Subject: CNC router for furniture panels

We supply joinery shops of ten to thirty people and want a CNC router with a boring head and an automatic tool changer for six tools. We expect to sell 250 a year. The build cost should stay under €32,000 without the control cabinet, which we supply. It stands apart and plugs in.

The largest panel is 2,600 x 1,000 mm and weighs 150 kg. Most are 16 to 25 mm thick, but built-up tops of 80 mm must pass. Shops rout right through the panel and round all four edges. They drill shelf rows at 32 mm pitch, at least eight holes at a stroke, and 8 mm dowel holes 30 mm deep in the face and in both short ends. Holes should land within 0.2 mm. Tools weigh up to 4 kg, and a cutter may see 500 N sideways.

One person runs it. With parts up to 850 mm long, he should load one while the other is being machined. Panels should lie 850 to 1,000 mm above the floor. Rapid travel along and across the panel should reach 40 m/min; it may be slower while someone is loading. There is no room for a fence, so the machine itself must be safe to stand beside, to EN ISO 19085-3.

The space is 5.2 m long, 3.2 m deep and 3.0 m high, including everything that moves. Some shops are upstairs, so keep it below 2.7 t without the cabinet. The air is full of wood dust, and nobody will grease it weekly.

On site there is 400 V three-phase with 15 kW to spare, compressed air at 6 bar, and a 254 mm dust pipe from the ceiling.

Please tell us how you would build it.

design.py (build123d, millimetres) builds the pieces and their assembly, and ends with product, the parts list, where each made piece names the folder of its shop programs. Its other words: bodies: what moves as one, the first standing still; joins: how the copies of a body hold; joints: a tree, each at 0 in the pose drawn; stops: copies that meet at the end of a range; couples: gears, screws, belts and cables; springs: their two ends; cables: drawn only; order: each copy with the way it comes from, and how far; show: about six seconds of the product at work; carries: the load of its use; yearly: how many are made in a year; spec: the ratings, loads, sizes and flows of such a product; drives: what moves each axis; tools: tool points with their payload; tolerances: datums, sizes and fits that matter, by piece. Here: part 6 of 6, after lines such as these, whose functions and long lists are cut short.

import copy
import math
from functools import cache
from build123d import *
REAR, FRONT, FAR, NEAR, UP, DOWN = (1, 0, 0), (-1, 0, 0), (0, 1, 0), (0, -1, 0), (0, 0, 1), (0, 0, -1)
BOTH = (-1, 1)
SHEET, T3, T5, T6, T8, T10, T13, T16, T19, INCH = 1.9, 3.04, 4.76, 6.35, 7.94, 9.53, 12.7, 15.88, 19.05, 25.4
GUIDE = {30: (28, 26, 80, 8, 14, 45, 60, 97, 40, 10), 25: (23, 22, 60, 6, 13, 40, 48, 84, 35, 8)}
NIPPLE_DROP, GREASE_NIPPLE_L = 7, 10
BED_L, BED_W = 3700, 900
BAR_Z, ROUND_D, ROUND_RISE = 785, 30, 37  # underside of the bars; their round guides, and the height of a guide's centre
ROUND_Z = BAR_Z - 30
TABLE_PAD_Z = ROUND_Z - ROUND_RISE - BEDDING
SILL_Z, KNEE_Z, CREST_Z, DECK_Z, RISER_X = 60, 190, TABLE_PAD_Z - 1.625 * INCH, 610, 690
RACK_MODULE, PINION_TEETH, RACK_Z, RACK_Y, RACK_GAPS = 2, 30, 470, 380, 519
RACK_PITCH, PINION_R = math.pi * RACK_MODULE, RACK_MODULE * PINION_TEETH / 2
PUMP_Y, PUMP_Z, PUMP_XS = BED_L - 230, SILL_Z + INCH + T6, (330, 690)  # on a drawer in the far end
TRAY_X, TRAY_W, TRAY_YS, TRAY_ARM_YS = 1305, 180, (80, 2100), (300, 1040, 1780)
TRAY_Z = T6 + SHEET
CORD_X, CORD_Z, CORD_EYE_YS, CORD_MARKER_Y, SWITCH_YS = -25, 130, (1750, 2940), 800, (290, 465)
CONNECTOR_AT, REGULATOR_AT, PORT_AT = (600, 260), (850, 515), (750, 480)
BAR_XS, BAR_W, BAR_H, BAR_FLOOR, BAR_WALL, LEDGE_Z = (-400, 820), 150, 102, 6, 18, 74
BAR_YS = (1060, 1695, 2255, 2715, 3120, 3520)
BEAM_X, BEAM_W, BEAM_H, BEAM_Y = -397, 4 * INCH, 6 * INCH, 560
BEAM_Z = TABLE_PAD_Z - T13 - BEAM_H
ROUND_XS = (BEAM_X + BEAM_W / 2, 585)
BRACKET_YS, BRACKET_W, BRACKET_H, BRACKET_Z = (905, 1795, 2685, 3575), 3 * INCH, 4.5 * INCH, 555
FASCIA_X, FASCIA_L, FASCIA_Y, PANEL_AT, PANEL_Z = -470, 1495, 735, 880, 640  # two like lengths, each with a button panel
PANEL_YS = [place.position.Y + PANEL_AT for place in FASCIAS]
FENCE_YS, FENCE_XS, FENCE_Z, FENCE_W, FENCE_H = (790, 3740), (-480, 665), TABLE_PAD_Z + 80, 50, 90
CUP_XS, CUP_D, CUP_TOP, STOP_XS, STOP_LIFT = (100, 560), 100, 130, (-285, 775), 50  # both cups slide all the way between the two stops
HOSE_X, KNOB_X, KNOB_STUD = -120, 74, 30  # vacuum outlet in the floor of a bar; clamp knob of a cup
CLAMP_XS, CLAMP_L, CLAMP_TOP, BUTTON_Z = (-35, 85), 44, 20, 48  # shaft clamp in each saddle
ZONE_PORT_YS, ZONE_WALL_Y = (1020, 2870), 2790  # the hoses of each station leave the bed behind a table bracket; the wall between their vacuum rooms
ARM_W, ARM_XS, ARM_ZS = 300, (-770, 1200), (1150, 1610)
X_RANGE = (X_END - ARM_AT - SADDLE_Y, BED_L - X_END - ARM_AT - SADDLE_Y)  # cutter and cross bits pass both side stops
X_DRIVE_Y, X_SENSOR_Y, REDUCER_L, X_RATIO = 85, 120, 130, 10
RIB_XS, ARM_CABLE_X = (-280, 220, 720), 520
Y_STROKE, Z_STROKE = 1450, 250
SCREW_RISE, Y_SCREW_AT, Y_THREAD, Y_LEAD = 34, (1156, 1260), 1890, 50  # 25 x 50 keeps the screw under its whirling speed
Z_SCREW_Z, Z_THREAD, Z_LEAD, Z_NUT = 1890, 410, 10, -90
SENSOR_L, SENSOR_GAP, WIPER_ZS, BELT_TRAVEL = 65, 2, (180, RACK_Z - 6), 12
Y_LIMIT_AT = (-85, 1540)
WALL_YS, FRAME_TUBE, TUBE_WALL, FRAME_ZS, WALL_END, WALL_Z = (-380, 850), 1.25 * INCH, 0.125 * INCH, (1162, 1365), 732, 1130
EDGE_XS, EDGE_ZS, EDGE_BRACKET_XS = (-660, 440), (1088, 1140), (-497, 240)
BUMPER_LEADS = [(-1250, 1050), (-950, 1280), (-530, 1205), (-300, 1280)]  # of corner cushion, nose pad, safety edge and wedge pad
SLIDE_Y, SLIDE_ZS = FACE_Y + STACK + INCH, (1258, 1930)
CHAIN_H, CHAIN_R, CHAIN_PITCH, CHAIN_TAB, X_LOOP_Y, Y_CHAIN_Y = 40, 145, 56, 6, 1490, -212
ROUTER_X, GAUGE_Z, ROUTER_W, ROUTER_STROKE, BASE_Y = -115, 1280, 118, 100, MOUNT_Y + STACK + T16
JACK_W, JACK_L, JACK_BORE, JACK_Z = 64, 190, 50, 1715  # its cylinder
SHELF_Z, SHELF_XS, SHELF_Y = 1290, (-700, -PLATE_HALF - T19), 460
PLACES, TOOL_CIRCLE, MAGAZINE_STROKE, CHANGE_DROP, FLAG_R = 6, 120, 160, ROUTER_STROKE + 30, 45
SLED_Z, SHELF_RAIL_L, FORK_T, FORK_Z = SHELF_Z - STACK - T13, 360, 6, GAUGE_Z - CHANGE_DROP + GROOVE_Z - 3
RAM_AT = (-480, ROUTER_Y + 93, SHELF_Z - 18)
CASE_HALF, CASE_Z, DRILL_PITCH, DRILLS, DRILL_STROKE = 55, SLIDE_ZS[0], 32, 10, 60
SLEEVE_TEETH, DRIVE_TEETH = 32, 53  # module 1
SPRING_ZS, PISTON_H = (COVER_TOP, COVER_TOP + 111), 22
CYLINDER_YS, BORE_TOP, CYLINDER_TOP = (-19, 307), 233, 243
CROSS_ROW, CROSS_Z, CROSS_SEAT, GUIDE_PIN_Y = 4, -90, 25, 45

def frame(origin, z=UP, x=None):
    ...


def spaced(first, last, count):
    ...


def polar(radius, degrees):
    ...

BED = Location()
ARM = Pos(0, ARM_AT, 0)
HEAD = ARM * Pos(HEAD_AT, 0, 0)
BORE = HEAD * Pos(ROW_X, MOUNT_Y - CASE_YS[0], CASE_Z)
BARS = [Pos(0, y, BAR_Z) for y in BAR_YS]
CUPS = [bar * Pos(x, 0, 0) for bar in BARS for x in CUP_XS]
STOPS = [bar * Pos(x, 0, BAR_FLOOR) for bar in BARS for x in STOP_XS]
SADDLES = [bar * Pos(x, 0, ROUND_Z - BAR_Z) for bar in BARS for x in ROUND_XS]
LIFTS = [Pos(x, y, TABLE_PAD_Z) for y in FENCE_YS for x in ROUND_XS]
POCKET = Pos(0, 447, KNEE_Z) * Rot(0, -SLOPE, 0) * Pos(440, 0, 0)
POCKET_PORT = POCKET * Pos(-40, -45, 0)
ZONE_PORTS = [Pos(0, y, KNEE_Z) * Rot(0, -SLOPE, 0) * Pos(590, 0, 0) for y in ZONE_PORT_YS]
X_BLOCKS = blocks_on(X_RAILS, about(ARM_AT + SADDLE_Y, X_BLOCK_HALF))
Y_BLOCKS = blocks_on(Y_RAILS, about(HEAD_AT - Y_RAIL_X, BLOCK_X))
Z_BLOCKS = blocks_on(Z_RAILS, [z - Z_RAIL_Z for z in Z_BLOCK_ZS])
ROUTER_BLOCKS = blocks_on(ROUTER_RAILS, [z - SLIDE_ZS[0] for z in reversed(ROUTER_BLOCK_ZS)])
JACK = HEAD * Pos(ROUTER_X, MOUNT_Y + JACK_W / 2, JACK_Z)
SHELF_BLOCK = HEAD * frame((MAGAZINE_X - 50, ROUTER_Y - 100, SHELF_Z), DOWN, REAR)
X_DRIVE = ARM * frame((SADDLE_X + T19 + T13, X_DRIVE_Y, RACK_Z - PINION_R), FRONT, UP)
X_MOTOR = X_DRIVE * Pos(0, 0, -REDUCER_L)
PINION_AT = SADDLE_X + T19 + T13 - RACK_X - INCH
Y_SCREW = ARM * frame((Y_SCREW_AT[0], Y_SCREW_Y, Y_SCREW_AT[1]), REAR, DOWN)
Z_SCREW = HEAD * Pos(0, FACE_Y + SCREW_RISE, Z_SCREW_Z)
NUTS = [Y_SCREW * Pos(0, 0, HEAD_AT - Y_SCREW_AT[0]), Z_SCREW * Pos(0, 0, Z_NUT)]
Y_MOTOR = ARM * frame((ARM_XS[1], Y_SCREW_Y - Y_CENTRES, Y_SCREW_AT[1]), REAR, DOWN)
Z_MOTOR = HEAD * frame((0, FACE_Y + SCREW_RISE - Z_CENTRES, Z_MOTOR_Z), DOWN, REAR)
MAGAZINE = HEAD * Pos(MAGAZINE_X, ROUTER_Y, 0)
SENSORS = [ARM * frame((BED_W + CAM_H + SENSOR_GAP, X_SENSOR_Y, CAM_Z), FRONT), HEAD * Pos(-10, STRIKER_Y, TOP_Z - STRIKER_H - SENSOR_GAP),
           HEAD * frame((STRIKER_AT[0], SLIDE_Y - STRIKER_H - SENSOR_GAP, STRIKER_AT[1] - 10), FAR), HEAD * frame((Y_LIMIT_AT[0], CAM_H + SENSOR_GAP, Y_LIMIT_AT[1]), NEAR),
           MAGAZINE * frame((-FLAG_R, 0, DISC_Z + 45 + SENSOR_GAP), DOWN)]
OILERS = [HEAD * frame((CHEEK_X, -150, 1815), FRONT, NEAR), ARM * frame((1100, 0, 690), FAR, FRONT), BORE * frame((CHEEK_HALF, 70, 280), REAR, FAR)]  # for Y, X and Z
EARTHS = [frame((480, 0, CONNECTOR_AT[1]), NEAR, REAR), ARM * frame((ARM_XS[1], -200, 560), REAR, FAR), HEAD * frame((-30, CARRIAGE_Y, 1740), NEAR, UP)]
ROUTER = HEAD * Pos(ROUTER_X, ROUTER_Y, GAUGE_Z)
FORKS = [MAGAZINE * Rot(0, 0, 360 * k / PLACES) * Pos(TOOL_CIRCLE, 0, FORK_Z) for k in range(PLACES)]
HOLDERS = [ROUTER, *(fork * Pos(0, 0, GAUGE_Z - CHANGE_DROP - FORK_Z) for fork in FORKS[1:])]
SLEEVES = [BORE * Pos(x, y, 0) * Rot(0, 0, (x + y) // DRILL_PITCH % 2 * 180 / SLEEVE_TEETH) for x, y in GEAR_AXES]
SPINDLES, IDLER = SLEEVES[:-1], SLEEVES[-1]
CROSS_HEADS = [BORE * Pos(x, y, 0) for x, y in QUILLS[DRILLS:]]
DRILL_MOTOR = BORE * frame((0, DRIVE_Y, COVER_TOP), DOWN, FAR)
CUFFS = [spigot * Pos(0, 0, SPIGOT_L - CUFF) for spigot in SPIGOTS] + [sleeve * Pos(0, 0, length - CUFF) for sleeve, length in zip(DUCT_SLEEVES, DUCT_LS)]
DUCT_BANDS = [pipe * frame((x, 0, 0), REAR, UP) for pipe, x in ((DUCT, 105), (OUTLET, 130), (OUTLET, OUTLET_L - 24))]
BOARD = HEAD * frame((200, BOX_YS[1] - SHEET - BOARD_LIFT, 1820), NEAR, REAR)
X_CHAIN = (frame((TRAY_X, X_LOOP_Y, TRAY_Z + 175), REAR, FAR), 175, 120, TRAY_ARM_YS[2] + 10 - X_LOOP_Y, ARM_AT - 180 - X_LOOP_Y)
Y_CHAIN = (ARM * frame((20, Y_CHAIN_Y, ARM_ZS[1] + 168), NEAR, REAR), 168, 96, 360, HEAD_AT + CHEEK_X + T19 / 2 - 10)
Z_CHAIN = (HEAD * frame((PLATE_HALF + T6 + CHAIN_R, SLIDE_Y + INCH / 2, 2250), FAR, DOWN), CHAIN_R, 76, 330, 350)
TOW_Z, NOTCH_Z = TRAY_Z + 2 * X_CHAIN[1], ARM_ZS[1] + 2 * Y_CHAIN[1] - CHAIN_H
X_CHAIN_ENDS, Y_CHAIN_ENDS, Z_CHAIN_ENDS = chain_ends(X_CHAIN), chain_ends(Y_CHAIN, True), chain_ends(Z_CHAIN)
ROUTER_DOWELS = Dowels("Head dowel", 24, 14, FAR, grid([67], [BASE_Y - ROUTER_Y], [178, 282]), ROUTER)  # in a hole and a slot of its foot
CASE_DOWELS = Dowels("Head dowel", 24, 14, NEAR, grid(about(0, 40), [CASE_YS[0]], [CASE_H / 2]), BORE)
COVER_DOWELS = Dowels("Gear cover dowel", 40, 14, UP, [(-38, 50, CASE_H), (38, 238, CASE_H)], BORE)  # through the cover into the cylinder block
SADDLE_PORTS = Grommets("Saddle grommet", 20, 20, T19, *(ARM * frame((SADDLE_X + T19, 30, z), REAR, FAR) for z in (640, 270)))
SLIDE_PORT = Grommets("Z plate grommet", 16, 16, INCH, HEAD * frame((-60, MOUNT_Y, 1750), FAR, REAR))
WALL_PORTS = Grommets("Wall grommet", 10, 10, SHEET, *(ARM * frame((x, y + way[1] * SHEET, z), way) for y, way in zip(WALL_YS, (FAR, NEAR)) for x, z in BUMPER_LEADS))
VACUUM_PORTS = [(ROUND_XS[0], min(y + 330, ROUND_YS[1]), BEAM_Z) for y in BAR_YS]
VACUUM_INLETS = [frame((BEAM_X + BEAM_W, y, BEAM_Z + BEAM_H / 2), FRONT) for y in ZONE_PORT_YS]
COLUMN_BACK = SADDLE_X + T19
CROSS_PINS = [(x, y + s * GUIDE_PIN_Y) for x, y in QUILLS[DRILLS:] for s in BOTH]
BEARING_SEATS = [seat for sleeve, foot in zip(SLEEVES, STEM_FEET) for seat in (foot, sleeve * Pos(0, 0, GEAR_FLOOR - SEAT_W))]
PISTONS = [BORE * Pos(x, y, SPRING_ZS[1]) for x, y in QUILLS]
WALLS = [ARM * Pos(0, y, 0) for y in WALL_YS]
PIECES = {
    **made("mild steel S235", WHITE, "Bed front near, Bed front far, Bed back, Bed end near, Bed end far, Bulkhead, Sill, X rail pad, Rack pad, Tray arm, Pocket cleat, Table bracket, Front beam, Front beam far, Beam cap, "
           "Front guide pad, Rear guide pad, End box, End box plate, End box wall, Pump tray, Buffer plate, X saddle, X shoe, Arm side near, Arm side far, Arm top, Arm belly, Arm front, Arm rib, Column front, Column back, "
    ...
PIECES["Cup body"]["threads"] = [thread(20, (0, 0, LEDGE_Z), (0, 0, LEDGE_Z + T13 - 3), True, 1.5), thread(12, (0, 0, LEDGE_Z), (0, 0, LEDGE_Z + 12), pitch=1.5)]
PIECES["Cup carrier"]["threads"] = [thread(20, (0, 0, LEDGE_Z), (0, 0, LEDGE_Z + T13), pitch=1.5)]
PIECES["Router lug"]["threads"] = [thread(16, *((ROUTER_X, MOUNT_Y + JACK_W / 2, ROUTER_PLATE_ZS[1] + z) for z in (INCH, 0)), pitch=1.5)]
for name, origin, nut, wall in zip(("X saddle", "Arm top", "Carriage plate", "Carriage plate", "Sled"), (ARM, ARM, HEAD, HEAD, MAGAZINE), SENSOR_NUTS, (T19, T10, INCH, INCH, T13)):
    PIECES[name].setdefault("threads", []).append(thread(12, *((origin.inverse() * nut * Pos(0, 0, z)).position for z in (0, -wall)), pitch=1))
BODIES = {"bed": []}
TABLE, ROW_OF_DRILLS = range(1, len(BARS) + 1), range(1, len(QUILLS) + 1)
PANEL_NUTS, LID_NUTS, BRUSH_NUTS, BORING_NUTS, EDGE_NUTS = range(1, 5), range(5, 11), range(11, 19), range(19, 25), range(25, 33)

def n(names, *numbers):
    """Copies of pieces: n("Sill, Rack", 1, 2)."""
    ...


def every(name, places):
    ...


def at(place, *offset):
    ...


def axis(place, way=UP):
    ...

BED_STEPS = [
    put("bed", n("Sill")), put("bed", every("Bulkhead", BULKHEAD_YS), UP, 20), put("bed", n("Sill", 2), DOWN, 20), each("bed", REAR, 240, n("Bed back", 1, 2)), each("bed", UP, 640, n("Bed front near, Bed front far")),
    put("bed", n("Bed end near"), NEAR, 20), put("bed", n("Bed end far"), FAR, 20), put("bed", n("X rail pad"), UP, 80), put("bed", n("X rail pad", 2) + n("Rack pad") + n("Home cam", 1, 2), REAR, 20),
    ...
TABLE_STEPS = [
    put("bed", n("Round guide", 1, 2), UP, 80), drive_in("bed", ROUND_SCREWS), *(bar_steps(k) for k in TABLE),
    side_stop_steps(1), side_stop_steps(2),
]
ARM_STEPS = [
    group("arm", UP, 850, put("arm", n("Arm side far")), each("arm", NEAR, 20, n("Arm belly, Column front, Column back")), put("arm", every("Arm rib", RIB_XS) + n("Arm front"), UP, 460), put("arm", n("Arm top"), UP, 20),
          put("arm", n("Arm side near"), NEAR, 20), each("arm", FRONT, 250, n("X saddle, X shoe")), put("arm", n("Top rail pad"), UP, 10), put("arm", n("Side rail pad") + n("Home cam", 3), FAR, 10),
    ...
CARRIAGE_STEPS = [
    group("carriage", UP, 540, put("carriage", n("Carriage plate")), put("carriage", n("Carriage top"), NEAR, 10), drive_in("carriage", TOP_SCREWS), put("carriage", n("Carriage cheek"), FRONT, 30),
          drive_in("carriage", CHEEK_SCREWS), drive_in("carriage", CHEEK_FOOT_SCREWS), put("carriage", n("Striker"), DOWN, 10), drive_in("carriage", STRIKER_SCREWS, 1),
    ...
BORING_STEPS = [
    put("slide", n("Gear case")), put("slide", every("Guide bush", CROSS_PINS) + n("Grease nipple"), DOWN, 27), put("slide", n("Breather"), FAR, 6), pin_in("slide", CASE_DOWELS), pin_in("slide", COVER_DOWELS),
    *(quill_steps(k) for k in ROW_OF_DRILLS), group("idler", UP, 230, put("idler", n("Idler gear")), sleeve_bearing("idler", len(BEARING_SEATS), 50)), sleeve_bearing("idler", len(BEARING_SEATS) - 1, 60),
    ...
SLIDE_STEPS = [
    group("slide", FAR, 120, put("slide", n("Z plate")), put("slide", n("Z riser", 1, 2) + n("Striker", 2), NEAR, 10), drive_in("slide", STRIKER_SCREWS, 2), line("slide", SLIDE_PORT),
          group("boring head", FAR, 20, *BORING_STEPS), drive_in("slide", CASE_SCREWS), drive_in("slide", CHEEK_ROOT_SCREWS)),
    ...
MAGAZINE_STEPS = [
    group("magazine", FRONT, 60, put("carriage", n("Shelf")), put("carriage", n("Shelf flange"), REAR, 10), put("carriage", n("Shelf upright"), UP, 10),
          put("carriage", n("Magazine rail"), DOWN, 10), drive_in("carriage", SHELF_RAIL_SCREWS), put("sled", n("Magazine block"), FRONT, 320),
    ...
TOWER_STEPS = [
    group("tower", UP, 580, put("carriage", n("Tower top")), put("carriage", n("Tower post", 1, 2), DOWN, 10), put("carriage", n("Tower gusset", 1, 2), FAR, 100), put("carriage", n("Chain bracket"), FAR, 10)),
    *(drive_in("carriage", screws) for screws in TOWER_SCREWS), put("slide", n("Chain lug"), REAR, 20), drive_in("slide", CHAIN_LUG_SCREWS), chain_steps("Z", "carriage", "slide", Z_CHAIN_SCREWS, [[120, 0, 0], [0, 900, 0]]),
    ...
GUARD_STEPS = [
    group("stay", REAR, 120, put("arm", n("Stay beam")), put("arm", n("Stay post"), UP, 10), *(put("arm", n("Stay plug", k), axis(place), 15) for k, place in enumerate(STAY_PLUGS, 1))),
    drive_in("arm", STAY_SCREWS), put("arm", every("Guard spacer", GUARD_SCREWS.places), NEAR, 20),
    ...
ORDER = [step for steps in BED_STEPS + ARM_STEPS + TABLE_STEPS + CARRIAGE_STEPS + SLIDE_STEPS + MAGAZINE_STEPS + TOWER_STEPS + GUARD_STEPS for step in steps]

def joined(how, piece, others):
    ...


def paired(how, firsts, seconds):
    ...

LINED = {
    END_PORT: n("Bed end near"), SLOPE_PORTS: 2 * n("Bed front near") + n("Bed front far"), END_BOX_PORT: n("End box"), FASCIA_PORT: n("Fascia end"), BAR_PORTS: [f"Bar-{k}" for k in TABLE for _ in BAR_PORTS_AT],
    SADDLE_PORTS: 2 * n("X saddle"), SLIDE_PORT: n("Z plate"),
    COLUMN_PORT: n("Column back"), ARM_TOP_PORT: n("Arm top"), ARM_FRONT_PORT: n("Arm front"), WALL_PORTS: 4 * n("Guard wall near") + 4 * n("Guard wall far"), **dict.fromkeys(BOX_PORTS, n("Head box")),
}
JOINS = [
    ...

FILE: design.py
    *paired("press", n("Fascia", 1, 1, 2, 2) + 4 * n("Hood skirt") + 4 * n("Hood skirt", 2) + 4 * n("Boring skirt") + 2 * n("Boring skirt wall") + LINED[WALL_PORTS],
            n("Clinch nut", *PANEL_NUTS, *BRUSH_NUTS, *BORING_NUTS, *EDGE_NUTS)),
    *paired("press", n("Tail housing", 1, 2), n("Tail bearing outer", 1, 2)),
    *joined("glue", "Gear case-1", every("Sleeve bearing outer", BEARING_SEATS)), *joined("press", "Gear case-1", every("Guide bush", CROSS_PINS) + CASE_DOWELS.copies + COVER_DOWELS.copies + n("Case plug", 1, 2)),
    *joined("press", "Router plate-1", ROUTER_DOWELS.copies), ["Tool disc-1", "Home flag-1", "press"],
    *(join for k, stem in enumerate(every("Drill sleeve", SPINDLES) + n("Idler gear")) for join in joined("press", stem, n("Sleeve bearing inner", 2 * k + 1, 2 * k + 2))),
    *paired("glue", every("Drill piston", PISTONS), every("Piston bearing outer", PISTONS)), *paired("glue", every("Drill sleeve", SPINDLES), every("Drive key", SPINDLES)),
    *paired("snap", every("Drill sleeve", SPINDLES) + n("Idler gear, Y ball screw, Z ball screw"), every("Sleeve circlip", SLEEVES) + n("Tail circlip", 1, 2)),
    *paired("snap", every("Drill spindle", SPINDLES), every("Spindle circlip", SPINDLES)),
    ["Router shaft-1", "Tool holder-1", "clamp"], *paired("snap", every("Tool fork", FORKS)[1:], every("Tool holder", HOLDERS)[1:]),
    # The soft cuffs of the hoses are stretched over spigots and sleeves, and clipped
    *paired("press", n("Spigot", 1, 2) + n("Router duct sleeve, Boring duct sleeve"), 2 * n("Router hose, Boring hose")), *paired("clamp", every("Hose clip", CUFFS), 2 * n("Router hose, Boring hose")),
    *paired("clamp", every("Duct band", DUCT_BANDS), n("Collector pipe") + 2 * n("Collector outlet")),
]


def pin_holes(z):
    """The cover's dowel holes, so high over the gear case, are reamed in one set-up with the bores that they locate."""
    return {"general": "ISO 2768-mK", "features": [{"at": at(place, 0, 0, z), "size": "H7", "position": 0.03} for place in COVER_DOWELS.own]}


TOLERANCES = {"Gear case": pin_holes(-5), "Gear cover": pin_holes(5), "Cylinder block": pin_holes(T13 + 5)}


# ---------------------------------------------------------------- axes

def hinge(name, on, moves, place):
    return {"name": name, "type": "hinge", "on": on, "moves": moves, "at": at(place), "axis": axis(place)}


def slide(name, on, moves, place, way, span, **more):
    return {"name": name, "type": "slide", "on": on, "moves": moves, "at": at(place), "axis": list(way), "range": [round(end, 3) for end in span], **more}

def bar_range(k):
    edges = [FENCE_YS[0] + (FENCE_W - BAR_W) / 2, *BAR_YS, FENCE_YS[1] - (FENCE_W - BAR_W) / 2]
    return (edges[k - 1] + BAR_W - edges[k], edges[k + 1] - BAR_W - edges[k])


def drive(joint, fixed, moving, rated, peak, speed, **more):
    return {"joint": joint, "by": [fixed, moving], "rated": rated, "peak": peak, "speed": speed, **more}


JOINTS = [
    slide("X", "bed", "arm", X_BLOCKS[0], FAR, X_RANGE), slide("Y", "arm", "carriage", Y_BLOCKS[0], REAR, (-Y_STROKE, 0)), slide("Z", "carriage", "slide", Z_BLOCKS[0], UP, (-Z_STROKE, 0)),
    hinge("pinion", "arm", "pinion", X_DRIVE * Pos(0, 0, PINION_AT)), hinge("X rotor", "arm", "X rotor", X_MOTOR),
    hinge("Y screw", "arm", "Y screw", Y_SCREW), hinge("Y rotor", "arm", "Y rotor", Y_MOTOR), hinge("Z screw", "carriage", "Z screw", Z_SCREW), hinge("Z rotor", "carriage", "Z rotor", Z_MOTOR),
    slide("router slide", "slide", "router", ROUTER_BLOCKS[0], UP, (-ROUTER_STROKE, 0)),
    hinge("router", "router", "router shaft", ROUTER), hinge("drills", "slide", "drill rotor", DRILL_MOTOR), hinge("idler", "slide", "idler", IDLER),
    *(hinge(f"sleeve {k}", "slide", f"sleeve {k}", SPINDLES[k - 1]) for k in ROW_OF_DRILLS),
    *(slide(f"feed {k}", "slide", f"piston {k}", PISTONS[k - 1], UP, (-DRILL_STROKE, 0)) for k in ROW_OF_DRILLS),
    *(hinge(f"spindle {k}", f"piston {k}", f"spindle {k}", PISTONS[k - 1]) for k in ROW_OF_DRILLS),
    *(hinge(f"cross head {k}", f"spindle {DRILLS + k}", f"cross head {k}", CROSS_HEADS[k - 1] * Pos(0, 0, -60)) for k in (1, 2)),
    *(hinge(f"cross shaft {k}", f"cross head {k}", f"cross shaft {k}", CROSS_HEADS[k - 1] * frame((0, 0, CROSS_Z), FAR)) for k in (1, 2)),
    slide("magazine slide", "carriage", "sled", SHELF_BLOCK, REAR, (0, MAGAZINE_STROKE)), hinge("magazine index", "sled", "disc", MAGAZINE * Pos(0, 0, SLED_Z)),
    *(slide(f"bar {k}", "bed", f"bar {k}", SADDLES[2 * k - 2], FAR, bar_range(k), holds_by=[f"Shaft clamp-{2 * k - 1}", "Round guide-1"]) for k in TABLE),
    *(slide(f"stop {k + 1}", f"bar {k // 2 + 1}", f"stop {k + 1}", place, UP, (0, STOP_LIFT)) for k, place in enumerate(STOPS)),
    *(slide(f"side stop {k}", "bed", f"side stop {k}", LIFTS[2 * k - 2], UP, (0, STOP_LIFT)) for k in (1, 2)),
]
CHAIN_LOOPS = [slide(f"{joint['name']} chain loop", joint["on"], f"{joint['name']} chain loop", ends[0] * Pos(0, 0, CHAIN_H / 2), joint["axis"], [end / 2 for end in joint["range"]])
               for joint, ends in zip(JOINTS, (X_CHAIN_ENDS, Y_CHAIN_ENDS, Z_CHAIN_ENDS))]
NEIGHBOURS = ["Side stop-1", *every("Bar", BARS), "Side stop-2"]
MEETING = {
    "X": [n("Shoe gusset, X buffer", k) for k in (1, 2)], "Y": (["Striker-1", "Buffer-2"], ["Striker-1", "Buffer-1"]), "Z": (["Striker-2", "Buffer-4"], ["Striker-2", "Buffer-3"]),
    "router slide": (n("Router lug, Router stop"), n("Router rod, Router cylinder")),
    "magazine slide": 2 * [n("Magazine rod, Magazine cylinder")], **{f"feed {k}": 2 * [n("Drill spindle, Drive key", k)] for k in ROW_OF_DRILLS},
    **{f"side stop {k}": 2 * [n("Side stop rod, Side stop cylinder", 2 * k - 1)] for k in (1, 2)},
    **{f"bar {k}": ([NEIGHBOURS[k], NEIGHBOURS[k - 1]], [NEIGHBOURS[k], NEIGHBOURS[k + 1]]) for k in TABLE}, **{f"stop {k}": 2 * [n("Stop pin, Stop cylinder", k)] for k in range(1, len(STOPS) + 1)},
}
ENDS = [{"joint": joint["name"], "at": end, "between": pair} for joint in JOINTS if joint["type"] == "slide" for end, pair in zip(joint["range"], MEETING[joint["name"]])]
GEAR_BEFORE = {DRILLS: ("idler", "Idler gear-1"), **{k: (f"sleeve {j}", f"Drill sleeve-{j}") for k in (*range(DRILLS - 1, 0, -1), *ROW_OF_DRILLS[DRILLS:]) for j in [k + 1 if k < DRILLS else CROSS_ROW + 1]}}
COUPLES = [
    {"follows": "pinion", "drive": "X", "ratio": -math.degrees(1 / PINION_R), "between": n("Pinion, Rack")},
    {"follows": "X rotor", "drive": "pinion", "ratio": X_RATIO, "between": n("X reducer input, X reducer output"), "unit": True},
    *({"follows": f"{name} screw", "drive": name, "ratio": -360 / lead, "between": n(f"{name} ball screw, {name} ball nut"), "unit": True} for name, lead in (("Y", Y_LEAD), ("Z", Z_LEAD))),
    *({"follows": f"{name} rotor", "drive": f"{name} screw", "between": [f"Motor pulley-{k}", f"{name} pulley-1"], "belt": f"{name} belt-1"} for k, name in ((1, "Y"), (2, "Z"))),
    *({"follows": f"{name} chain loop", "drive": name, "ratio": 0.5, "cable": True} for name in "XYZ"),
    {"follows": "idler", "drive": "drills", "ratio": DRIVE_TEETH / SLEEVE_TEETH, "between": n("Idler gear, Drive gear")},
    *({"follows": f"sleeve {k}", "drive": joint, "ratio": -1, "between": [f"Drill sleeve-{k}", gear]} for k, (joint, gear) in GEAR_BEFORE.items()),
    *({"follows": f"spindle {k}", "drive": f"sleeve {k}", "ratio": 1, "between": n("Drill spindle, Drive key", k)} for k in ROW_OF_DRILLS),
    *({"follows": f"cross head {k}", "drive": f"spindle {DRILLS + k}", "ratio": -1, "between": n("Cross head, Cross head input", k), "unit": True} for k in (1, 2)),
    *({"follows": f"cross shaft {k}", "drive": f"spindle {DRILLS + k}", "ratio": 1, "between": n("Cross head output, Cross head input", k), "unit": True} for k in (1, 2)),
]
DRIVES = [
    drive("X", "X servo-1", "X servo rotor-1", 2200, 6000, 750, brake=True), drive("Y", "Y servo-1", "Y servo rotor-1", 1080, 3000, 750, brake=True),
    drive("Z", "Z servo-1", "Z servo rotor-1", 3400, 8000, 250, brake=True),
    drive("router", "Router-1", "Router shaft-1", 6, 9, 6 * 18000), drive("drills", "Drill motor-1", "Drill motor rotor-1", 7, 15, 6 * 2900),
    *(drive(f"feed {k}", "Cylinder block-1", f"Drill piston-{k}", 255, 305, 200) for k in ROW_OF_DRILLS), drive("router slide", "Router cylinder-1", "Router rod-1", 950, 1170, 250),
    drive("magazine slide", "Magazine cylinder-1", "Magazine rod-1", 240, 290, 250), drive("magazine index", "Indexer-1", "Indexer shaft-1", 25, 60, 120),
    *(drive(f"stop {k}", f"Stop cylinder-{k}", f"Stop pin-{k}", 400, 480, 200) for k in range(1, len(STOPS) + 1)),
    *(drive(f"side stop {k}", f"Side stop cylinder-{2 * k - 1}", f"Side stop rod-{2 * k - 1}", 800, 900, 200) for k in (1, 2)),  # two cylinders each, whose springs pull it down
]


# ---------------------------------------------------------------- cables and hoses
# Tees, push-in fittings and plugs are left out: a branch starts on its main

SHEATH, SERVO_SHEATH, AIR, SUCTION, EARTH, GREASE = "black rubber", "#d9701e rubber", "#2f6fb5 plastic", "#3c3f44 rubber", "#8fb02a plastic", "#d8d4cc plastic"


def cable(d, finish, *runs):
    """Runs of corners (body, point), each corner rounded."""
    corners, through = [(body, Vector(point)) for run in runs for body, point in run], []
    ends = (0, len(corners) - 1)
    for k, (body, point) in enumerate(corners):
        legs = {side: corners[k + side][1] - point for side in BOTH if 0 <= k + side < len(corners)}
        lead = 0 if k in ends else min(6 * d, *((0.9 if k + side in ends else 0.48) * leg.length for side, leg in legs.items()))
        through += [[body, [round(c, 1) for c in point + leg.normalized() * lead], [round(c, 3) for c in leg.normalized() * side]] for side, leg in legs.items()]
    return {"d": d, "finish": finish, "through": through}


def run(body, origin, *points):
    return [(body, at(origin, *point)) for point in points]


def lane(bundle, offset, tier=0):
    """One cable of a flat bundle, whose corners are (body, point, way across); tier is how far it lies off the bundle's face."""
    points = [Vector(point) for _, point, _ in bundle]
    legs = [(b - a).normalized() for a, b in zip(points, points[1:])]
    return [(body, tuple(point + Vector(across) * offset + Vector(across).cross(u + v).normalized() * tier))
            for (body, _, across), point, u, v in zip(bundle, points, legs[:1] + legs, legs + legs[-1:])]


def through_chain(chain, fixed, loop, moving):
    place, radius, _, fixed_run, moving_run = chain
    r = radius - CHAIN_H / 2
    bend = [polar(r / math.cos(math.radians(15)), -a) for a in range(105, 270, 30)]
    return [(body, at(place, x, y, 0), axis(place)) for body, (x, y) in zip([fixed, *len(bend) * [loop], moving], [(fixed_run - 10, -r), *bend, (moving_run - 10, r)])]


def bundle(body, origin, *corners):
    return [(body, at(origin, *point), across) for point, across in corners]


POWER, SIGNAL = -4, 9  # the tiers in the X and Y chains, with a shelf between them
SOCKET = (CONNECTOR_AT[0], 25, CONNECTOR_AT[1])
TO_ARM = bundle("bed", BED, (SOCKET, REAR), ((SOCKET[0], 130, SOCKET[2]), REAR), ((680, 330, 475), REAR), ((680, 2170, 475), REAR), ((680, 2170, 25), FAR), ((1100, 2170, 25), FAR),
                ((TRAY_X, 2170, TRAY_Z + CHAIN_H / 2), (1, 1, 0))) + through_chain(X_CHAIN, "bed", "X chain loop", "arm")
TO_COLUMN = bundle("arm", ARM, ((TRAY_X, -85, TOW_Z - CHAIN_H / 2), REAR), ((TRAY_X, -85, 550), (1, 0, 1)), ((1080, -85, 550), (1, 0, 1)), ((1060, -85, 800), REAR), ((920, -225, 1050), FAR))
TO_BEAM = bundle("arm", ARM, ((920, Y_CHAIN_Y, 1450), FAR), ((ARM_CABLE_X, Y_CHAIN_Y, 1450), FAR))
TO_CARRIAGE = [*bundle("arm", ARM, ((ARM_CABLE_X, Y_CHAIN_Y, ARM_ZS[1] + CHAIN_H / 2), FAR)), *[(body, point, FAR) for body, point, _ in through_chain(Y_CHAIN, "arm", "Y chain loop", "carriage")],
               *bundle("carriage", HEAD, ((-100, Y_CHAIN_Y, NOTCH_Z + CHAIN_H / 2), FAR))]
TO_SLIDE = [*bundle("carriage", HEAD, ((466, Y_CHAIN_Y, 1780), (-1, 1, 0)), ((466, SLIDE_Y + INCH / 2, 1780), (-1, 1, 0))), *through_chain(Z_CHAIN, "carriage", "Z chain loop", "slide"),
            *bundle("slide", HEAD, ((220, SLIDE_Y + INCH / 2, 1770), (0, 1, 1)), ((220, 370, 1770), UP))]
BOARD_PLUGS = [at(BOARD, x, y, 11) for x, y in ((-44, -31), (-18, -31), (30, -31), (30, 31))]
DUMP_X, AIR_TEE = REGULATOR_AT[0] - 56, (PORT_AT[0] - 10, 60, PORT_AT[1])
AIR_INLET = [(DUMP_X, -45, AIR_TEE[2]), (AIR_TEE[0], -45, AIR_TEE[2]), (AIR_TEE[0], 180, AIR_TEE[2])]
MAIN_XS, MAIN_Z, BAR_TAP = [BEAM_X + BEAM_W + 7 + 9 * k for k in range(5)], BEAM_Z - 12, 200  # behind the beam: two rows of stop pins, clamps, side stop and its switches
PUMP_VALVES = [(x, PUMP_Y - 130, PUMP_Z + 330) for x in (690, 620)]
STATIONS = (1, 2)


def to_head(offset, tier=POWER, skip=0):
    """Through the X chain, beside the X and Y servos' cables, and on through the Y chain."""
    return lane(TO_ARM + TO_COLUMN, offset - 14, tier)[skip:] + lane(TO_BEAM + TO_CARRIAGE, offset, tier)


def at_socket(x):
    return run("bed", BED, *((SOCKET[0] + x, y, SOCKET[2] - 15) for y in (SOCKET[1], 110)))


def at_board(k):
    x, y, z = BOARD_PLUGS[k]
    return [("carriage", (x, y - 70, z)), ("carriage", (x, y, z))]


def out_of_box(offset, tier, x):
    """From the Y chain out through the head box's small port."""
    return to_head(offset, tier)[:-1] + run("carriage", HEAD, (x, Y_CHAIN_Y + offset, NOTCH_Z + CHAIN_H / 2), (x, -60, 1865))


def at_island(x, y, z=440):
    return run("slide", BORE, (x, y, z), (x, y, CYLINDER_TOP + 20))


def at_jack(y, z):
    return run("slide", JACK, (110, y, z), (JACK_W / 2, y, z))


def at_ram(x):
    return run("carriage", HEAD, (x, SHELF_Y + 45, RAM_AT[2]), (x, RAM_AT[1] + 18, RAM_AT[2]))


def at_table_valves(k):
    """From port k of the valves under the pocket cover down into the bed."""
    x, y = 12 - 24 * (k % 2), 6 * k - 21
    return run("bed", POCKET, (45, 10 * k - 35, 30)) + run("bed", POCKET_PORT, (x, y, 30), (x, y, -110))


def to_station(k, x, angle):
    """Along the inside of the bed, out of the station's port beside the vacuum hose, and down the slope."""
    u, v = polar(24, angle)
    return run("bed", BED, (x, 400, 370), (x, ZONE_PORT_YS[k - 1] - 30, 370)) + run("bed", ZONE_PORTS[k - 1], (u, v, -77), (u, v, 70), (u - 280, v, 56))


def along_beam(main, *ys):
    return run("bed", BED, *((MAIN_XS[main], y, MAIN_Z) for y in ys))


def side_stop_lines(k, d, start, x, angle, main, rise):
    """To the front cylinder of a side stop, with a branch to the rear one."""
    way, port, y, z = to_station(k, x, angle), ZONE_PORT_YS[k - 1], FENCE_YS[k - 1], TABLE_PAD_Z + rise
    return [cable(d, SHEATH, start, way, along_beam(main, port - 40, y), run("bed", BED, (MAIN_XS[main], y, z), (ROUND_XS[0] + 22.5, y, z))),
            cable(d, SHEATH, run("bed", ZONE_PORTS[k - 1], (*polar(24, angle), 15), (*polar(24, angle), 50)),
                  run("bed", BED, (500 + rise, port + math.copysign(60, y - port), CREST_Z + 20), (500 + rise, y, z), (ROUND_XS[1] - 22.5, y, z)))]


def station_lines(k):
    port, last = ZONE_PORT_YS[k - 1], BAR_YS[3 * k - 1] + BAR_TAP
    x, y, z = PUMP_VALVES[k - 1]
    return [
        cable(32, SUCTION, run("bed", BED, (x, y, z), (x, port + 100, z)), run("bed", ZONE_PORTS[k - 1], (0, 0, -90), (0, 0, 110)), run("bed", VACUUM_INLETS[k - 1], (0, 0, -300), (0, 0, -36))),
        *(cable(8, SHEATH, at_table_valves(3 * k - 1 + row), to_station(k, 430 + 40 * k + 10 * row, angle), along_beam(row, port - 40, last)) for row, angle in enumerate((100, 135))),
        *side_stop_lines(k, 6, at_table_valves(3 * k + 1), 450 + 40 * k, 70, 3, 12), *side_stop_lines(k, 4, at_socket(20 + 6 * k), 460 + 40 * k, 290, 4, 24),
    ]


def bar_hoses(k):
    """Each cup's hose lies in a loop that rolls as the cup slides."""
    bar, body, y, port = BARS[k - 1], f"bar {k}", BAR_YS[k - 1], VACUUM_PORTS[k - 1]
    nipple, valve, clamp = LEDGE_Z - 20, BAR_XS[0] + SHEET + 28, ROUND_Z - BAR_Z
    beside = y + (-110 if any(0 < bracket - y < 160 for bracket in BRACKET_YS) else 110)  # clear of the table brackets

    def air(main, dx, dy, z):
        return (run("bed", BED, (MAIN_XS[main], y + BAR_TAP, MAIN_Z), (MAIN_XS[main], y + BAR_TAP, 420), (HOSE_X - 60 + dx, beside + dy, 420), (HOSE_X + dx, beside + dy, 690))
                + run(body, bar, (HOSE_X + dx, dy, -55), (HOSE_X + dx, dy, z)))

    def at_clamp(x):
        return run(body, bar, (x + CLAMP_XS[1] + 35, 0, 45), (x + CLAMP_XS[1] + 35, 0, clamp), (x + CLAMP_XS[1], 0, clamp))

    return [
        cable(12, SUCTION, run("bed", BED, (*port[:2], BEAM_Z - 20), (*port[:2], 390), (HOSE_X - 60, beside + 20, 390), (HOSE_X, beside + 20, 690)),
              run(body, bar, (HOSE_X, 20, -55), (HOSE_X, 20, 50), (0, 38, 13), (340, 38, 13), (340, -38, 13), (220, -38, 13), (CUP_XS[0], 0, 13), (CUP_XS[0], 0, nipple))),
        cable(10, SUCTION, run(body, bar, (120, 38, 13), (260, 38, 28), (680, 38, 19), (680, -38, 19), (610, -38, 19), (CUP_XS[1], 0, 19), (CUP_XS[1], 0, nipple))),
        cable(8, SHEATH, air(0, -4.5, -23, 52), run(body, bar, (STOP_XS[0] + 24, -15, 20))),
        cable(8, SHEATH, air(1, 4.5, -23, 52), run(body, bar, (0, -51, 18), (STOP_XS[1] - 90, -51, 18), (STOP_XS[1] - 24, -15, 18))),
        cable(6, SHEATH, air(2, 0, -14.5, BUTTON_Z), run(body, bar, (STOP_XS[0] + 70, -40, BUTTON_Z), (STOP_XS[0] - 40, -40, BUTTON_Z), (valve, -20, BUTTON_Z))),
        cable(6, SHEATH, run(body, bar, (valve, 20, BUTTON_Z), (STOP_XS[0] - 40, 52, BUTTON_Z), (ROUND_XS[1] + CLAMP_XS[1], 52, BUTTON_Z)), at_clamp(ROUND_XS[1])),
        cable(6, SHEATH, run(body, bar, (STOP_XS[0] + 90, 52, BUTTON_Z)), at_clamp(ROUND_XS[0])),
    ]


RISER = (-1075, 50, 1215)  # where the bumpers' leads pass the nose grating, so far inside each wall


def bumper_leads(wall, inward):
    """Along the inside of a guard wall, from the corner cushion's mat to the wedge pad's, with branches to the nose pad's and to the safety edge."""
    def lead(*points):
        return cable(5, SHEATH, run("arm", wall, *((x, y * inward, z) for x, y, z in points)))

    cushion, pad, edge, wedge = BUMPER_LEADS
    return [lead((cushion[0], 0, cushion[1]), (cushion[0], RISER[1], cushion[1]), (*RISER[:2], cushion[1]), RISER, (RISER[0], 24, wedge[1]), (wedge[0], 24, wedge[1]), (wedge[0], 0, wedge[1])),
            lead((pad[0], 0, pad[1]), (pad[0], 24, pad[1]), (pad[0] + 40, 24, wedge[1])),
            lead((edge[0], -20, EDGE_ZS[1]), (edge[0], -20, edge[1]), (edge[0], 24, edge[1]), (edge[0], 24, wedge[1]))]


def at_nipple(body, place, size):
    high, _, long = GUIDE[size][5:8]
    return run(body, place, *((long / 2 + GREASE_NIPPLE_L + out, 0, high - NIPPLE_DROP) for out in (30, 0)))


def grease_lines(body, oiler, origin, *ways):
    """From the five outlets of an oiler, each by its corners to its end."""
    return [cable(4, GREASE, run(body, oiler, (x, -25, 5), (x, -85, 5)), run(body, origin, *corners), end) for x, (corners, end) in zip(spaced(-28, 28, 5), ways)]


def x_grease():
    port, (high, low) = COLUMN_BACK + 40, [(ARM.inverse() * place).position.Z for place in SADDLE_PORTS.places]

    def through(y, z, x):
        return [(port, 5, min(z + 60, high - 35)), (port, y, z), (x, y, z)]

    return grease_lines("arm", OILERS[1], ARM, (through(30, low + 4, 942), run("arm", ARM, *((942, X_DRIVE_Y, RACK_Z - 2 * PINION_R - z) for z in (50, 4)))),
                        *((through(y, z, x), at_nipple("arm", X_BLOCKS[k], 30)) for k, y, z, x in ((3, 33, low - 2, 940), (2, 27, low - 2, 940), (1, 33, high, 860), (0, 27, high, 860))))


def y_grease():
    def behind(k, x):
        return [(-225 + 6 * k, -90, 1700), (-225 + 6 * k, 56, 1660), (-170 + 6 * k, 61, 1580), (-170 + 6 * k, 61, 1440 + 6 * k), (x, 61, 1380)]

    def under(k, x):
        return [(-235, -160 - 6 * k, 1690), (-235, -78 - 6 * k, 1656), (x, -78 - 6 * k, 1656)]

    return grease_lines("carriage", OILERS[0], HEAD, (behind(0, -58), at_nipple("carriage", Y_BLOCKS[2], 25)), (behind(1, 28), run("carriage", NUTS[0], (-70, 0, 28), (-37, 0, 28))),
                        (behind(2, 58), at_nipple("carriage", Y_BLOCKS[3], 25)), *((under(k, x), at_nipple("carriage", Y_BLOCKS[k], 25)) for k, x in enumerate((-58, 58))))


def z_grease():
    x, _, z = (HEAD.inverse() * SLIDE_PORT.places[0]).position

    def round_edge(k):
        return [(200 + 6 * k, 127, 1450), (200 + 6 * k, 127, z - 48 + 96 * k)]

    def over(k):
        u, v = polar(3, 240 - 120 * k)
        return [(205, 340 + 6 * k, 1450), (205, 340 + 6 * k, 1710), (10 + 6 * k, 340 + 6 * k, 1710), (x + u, 225, z + v), (x + u, 127, z + v)]

    return grease_lines("slide", OILERS[2], HEAD, *((round_edge(k), at_nipple("slide", Z_BLOCKS[2 + k], 25)) for k in (0, 1)), *((over(k), at_nipple("slide", Z_BLOCKS[k], 25)) for k in (0, 1)),
                        (over(2), run("slide", NUTS[1], (x, 0, 28), (-37, 0, 28))))


CABLES = [
    cable(13, SERVO_SHEATH, lane(TO_ARM + TO_COLUMN[:1], 45, POWER), run("arm", X_MOTOR, (26, -100, -330), (26, 0, -330), (26, 0, -268))),
    cable(12, SERVO_SHEATH, lane(TO_ARM + TO_COLUMN, 30.5, POWER), run("arm", Y_MOTOR, (16, 0, -280), (16, 0, -213))),
    cable(12, SERVO_SHEATH, out_of_box(30, POWER, -70), run("carriage", HEAD, (-70, -60, 2290)), run("carriage", Z_MOTOR, (-16, 0, -294), (-16, 0, -213))),
    cable(15, SERVO_SHEATH, to_head(14.5), lane(TO_SLIDE, 22.5), run("slide", ROUTER, (200, 77, 680)), run("router", ROUTER, (0, 77, 680), (0, 77, 415))),
    cable(10, SHEATH, to_head(0), lane(TO_SLIDE, 8.5), run("slide", DRILL_MOTOR, (22, 0, -380), (22, 0, -248))),
    cable(10, SERVO_SHEATH, out_of_box(-11.5, POWER, -112), run("carriage", HEAD, (-110, -60, 2000), (-300, 0, 2000), (-560, 151, 1760), (-560, 151, 1532))),
    cable(10, SERVO_SHEATH, run("carriage", HEAD, (-488, 151, 1440), (-420, 151, 1440), (-420, 170, 1600)), run("sled", MAGAZINE, (0, 0, 1600), (0, 0, SLED_Z + T13 + 180))),
    cable(4, SHEATH, run("carriage", HEAD, (-552, 151, 1348), (-552, 151, 1320), (-600, SHELF_Y + 45, 1320)), at_ram(-600)),
    cable(4, SHEATH, run("carriage", HEAD, (-562, 151, 1348), (-562, 151, 1326), (-540, 260, 1326), (-520, 300, 1520)), run("sled", SENSORS[4], (0, 0, -330), (0, 0, -SENSOR_L))),
    cable(8, SHEATH, to_head(-22), at_board(0)),
    cable(10, AIR, run("bed", BED, *AIR_INLET), to_head(-33, skip=2), lane(TO_SLIDE, -3), at_island(38, 150)),
    *(cable(6, SHEATH, at_board(k)[::-1], lane(TO_SLIDE, offset), at_island(38, y)) for k, offset, y in ((2, -12.5, 180), (3, -19.5, 200))),
    cable(6, SHEATH, to_head(-10, SIGNAL), lane(TO_SLIDE, -26.5), at_island(38, 260)),
    cable(5, SHEATH, at_board(1)[::-1], run("carriage", HEAD, (-90, -170, 1872), (-90, -60, 1872)), run("carriage", SENSORS[2], (0, 0, -150), (0, 0, -SENSOR_L))),
    cable(4, SHEATH, out_of_box(20, SIGNAL, -100), run("carriage", HEAD, (-100, -60, 1970), (Y_LIMIT_AT[0], 112, 1970)), run("carriage", SENSORS[3], (0, 0, -SENSOR_L - 16), (0, 0, -SENSOR_L))),
    cable(6, AIR, at_island(-38, 150, 680)[::-1], run("router", ROUTER, (0, 0, 660), (0, 0, 520))),
    *(cable(d, finish, at_island(-38, port, rise)[::-1], run("slide", BORE, (-110, port, rise)), at_jack(y, z))
      for d, finish, port, rise, y, z in ((6, AIR, 100, 500, 22, 14), (6, AIR, 120, 620, 16, JACK_L - 14), (4, SHEATH, 80, 550, -10, JACK_L / 2))),
    *(cable(6, AIR, at_island(-38, y, 560)[::-1], run("carriage", HEAD, (-260, 212 + y, 1800), (x, SHELF_Y + 45, 1400)), at_ram(x)) for x, y in ((-500, 205), (-665, 215))),
    cable(5, SHEATH, lane(TO_ARM + TO_COLUMN, 30, SIGNAL), run("arm", SENSORS[1], (0, 0, -200), (0, 0, -SENSOR_L))),
    cable(5, SHEATH, lane(TO_ARM + TO_COLUMN[:2], 20, SIGNAL), run("arm", SENSORS[0], (0, 0, -340), (0, 0, -SENSOR_L))),
    cable(6, EARTH, run("bed", EARTHS[0], (24, 0, 3.5), (47, 0, 3.5))),
    cable(6, EARTH, lane(TO_ARM + TO_COLUMN[:2], -14, SIGNAL), run("arm", EARTHS[1], (70, 0, 8), (24, 0, 3.5))),
    cable(6, EARTH, out_of_box(10, SIGNAL, -85), run("carriage", EARTHS[2], (110, 0, 8), (24, 0, 3.5))),
    cable(5, SHEATH, lane(TO_ARM + TO_COLUMN + TO_BEAM, -36, SIGNAL), run("arm", ARM, (-600, -60, 1400), (-850, -60, 1400), (-880, WALL_YS[0] + 24, BUMPER_LEADS[-1][1]))),
    *bumper_leads(WALLS[0], 1), *bumper_leads(WALLS[1], -1),
    cable(5, SHEATH, run("arm", WALLS[0], RISER), run("arm", WALLS[1], (RISER[0], -RISER[1], RISER[2]))),
    cable(8, SHEATH, at_socket(-45), run("bed", BED, (90, SWITCH_YS[0] + 70, CORD_Z), (0, SWITCH_YS[0] + 70, CORD_Z))),
    cable(10, SHEATH, at_socket(-33), run("bed", BED, (420, 330, 215), (420, PUMP_Y - 170, 215), (420, PUMP_Y - 150, 410), (420, PUMP_Y, 410), (420, PUMP_Y, PUMP_Z + 230))),
    cable(6, SHEATH, at_socket(-22), run("bed", BED, (440, 330, 215), (440, PUMP_Y - 170, 215), (500, PUMP_Y - 100, PUMP_Z + 330), (590, PUMP_Y - 100, PUMP_Z + 330))),
    cable(8, SHEATH, at_socket(-10), to_station(1, 560, 260), run("bed", BED, (-150, 700, 400), (-268, 600, 430), (-268, 585, 735), (BEAM_X, 585, 735))),
    cable(22, SHEATH, run("bed", BED, (BEAM_X, 585, 735), (-500, 585, 735), (-435, 610, 655), (-435, FASCIA_Y + 10, 655))),
    *(cable(8, SHEATH, run("bed", BED, (-435, start, 645), (-412, start + 70, 605), (-412, y - 240, 605), (-440, y - 200, PANEL_Z), (-440, y - 155, PANEL_Z))) for start, y in zip((FASCIA_Y + 10, PANEL_YS[0] + 155), PANEL_YS)),
    cable(5, SHEATH, at_socket(46), run("bed", BED, *((DUMP_X - 24, y, REGULATOR_AT[1] - 10) for y in (110, -30)), (DUMP_X, -30, REGULATOR_AT[1] - 10))),
    cable(6, SHEATH, at_socket(10), at_table_valves(0)[::-1]),
    cable(8, SHEATH, run("bed", BED, AIR_TEE, (600, 200, 500)), at_table_valves(1)[::-1]),
    cable(6, SHEATH, run("bed", BED, AIR_TEE, (550, 250, 480)), to_station(1, 550, 225), along_beam(2, ZONE_PORT_YS[0] - 40, BAR_YS[-1] + BAR_TAP)),
    *(hose for k in STATIONS for hose in station_lines(k)), *(hose for k in TABLE for hose in bar_hoses(k)),
    *x_grease(), *y_grease(), *z_grease(),
    cable(4, "#b3261e plastic", run("bed", BED, (CORD_X, SWITCH_YS[1] + 15, CORD_Z), (CORD_X, BED_L - 40, CORD_Z))),  # the stop cord
]

product = {
    "name": "Cantilever pod-and-rail CNC router with boring head and tool changer",
    "yearly": 250,
    "pieces": PIECES,
    "bodies": BODIES,
    "joins": JOINS,
    "tolerances": TOLERANCES,
    "joints": JOINTS + CHAIN_LOOPS,
    "stops": ENDS,
    "couples": COUPLES,
    "drives": DRIVES,
    "tools": [{"on": "Cutter-1", "at": at(ROUTER, 0, 0, -115), "payload_kg": 4}],  # the heaviest tool
    "springs": [{"copy": f"Drill spring-{k}", "from": ["slide", at(SPINDLES[k - 1], 0, 0, SPRING_ZS[0])], "to": [f"piston {k}", at(SPINDLES[k - 1], 0, 0, SPRING_ZS[1])]} for k in ROW_OF_DRILLS],
    # Rails, from the cabinet (main switch, 32 A fuses, a breaker for each drive and motor) through the base connector:
    #   400 V three-phase, 32 A: servo drives with brake resistors, router inverter, and contactors for the drill motor and the pump.
    #   24 V, 5 A, fused: sensors, buttons, the pump's valves and the stop loop; behind the safety relay, the three brakes and all air valves.
    #   Air, 6 bar: from the regulator, through its dump valve; its pressure switch goes to an input.
    #   Earth: 6 mm2 green-yellow to a stud each on bed, arm and carriage, and a core in every motor cable.
    # X servo (5 A, 15 peak), Y servo and Z servo (2.5 A, 7.5 peak), indexer (1.6 A): one orange cable each from its drive, with power, encoder
    #   and, on X, Y and Z, the brake; the indexer's passes the junction box, and takes on the magazine's home switch and reed switches there.
    # Router (15 A): orange 4 x 2.5 mm2 with encoder and clamp sensors, from the inverter.   Drill motor (4.7 A), pump (4.9 A): black 4 x 1.5 mm2.
    # Valve board: 24 V and RS-485 by the black control cable; it switches the twelve drills and the router slide, and passes on the Z home switch.
    # Tool release and magazine valve have a cable of their own, whose two poles a standstill relay closes only while the router stands; the router cylinder's reed switches return by it.
    # X and Y switches, vacuum switches, the side stops' reed switches and the button panels go to the controller's inputs.
    #   Its outputs switch, for each of the two stations, the two rows of stop pins, the side stop and the vacuum.
    # Cord switch, safety edges and all six mats lie in the two-channel loop of the safety relay: a stop of category 1. The drives brake at peak current;
    #   after 0.2 s the relay cuts them, drops the brakes, cuts the air valves and dumps the air. The vacuum stays on, and the router is braked by its inverter.
    #   X stops in 72 mm from 45 m/min, and in 28 mm from 25 m/min, to which its drive is safely limited while a station is open for loading.
    "cables": CABLES,
    "order": ORDER,
    "carries": [{"on": every("Cup face", CUPS), "newtons": 1500}],
    "show": [
        {"move": {"X": -1500, "Y": -900, "router": 1440, "magazine index": 120}, "seconds": 1.6},
        {"move": {"Z": -140, "router slide": -ROUTER_STROKE, "router": 2160}, "seconds": 0.7},
        {"move": {"X": -900, "Y": -450, "router": 3600}, "seconds": 1.2, "steady": True},
        {"move": {"Z": -160, "router slide": 0, "Y": -1100, "drills": 360}, "seconds": 0.8},
        {"move": {"feed 1": -DRILL_STROKE, "feed 3": -DRILL_STROKE, "feed 5": -DRILL_STROKE, "drills": 900}, "seconds": 0.5},
        {"move": {"feed 1": 0, "feed 3": 0, "feed 5": 0, "Z": 0, "drills": 1440}, "seconds": 0.5},
        {"move": {"X": 0, "Y": 0, "magazine index": 360}, "seconds": 1.3},
    ],
    "spec": {
        "grams": 2380000, "volts": 400, "watts": 15000,
        "loads": [{"on": "Cutter-1", "newtons": 500, "way": list(FAR), "at": at(ROUTER, 0, 0, -105)}, {"in": "Cylinder block-1", "bar": 6}],
        "flows": [{"of": "air", "bar": 0.8, "in": at(Pos(VACUUM_PORTS[0]), 0, 0, -15), "out": at(VACUUM_INLETS[0], 0, 0, -30), "bore": 5}],  # a vacuum, so far under the room's pressure
    },
}
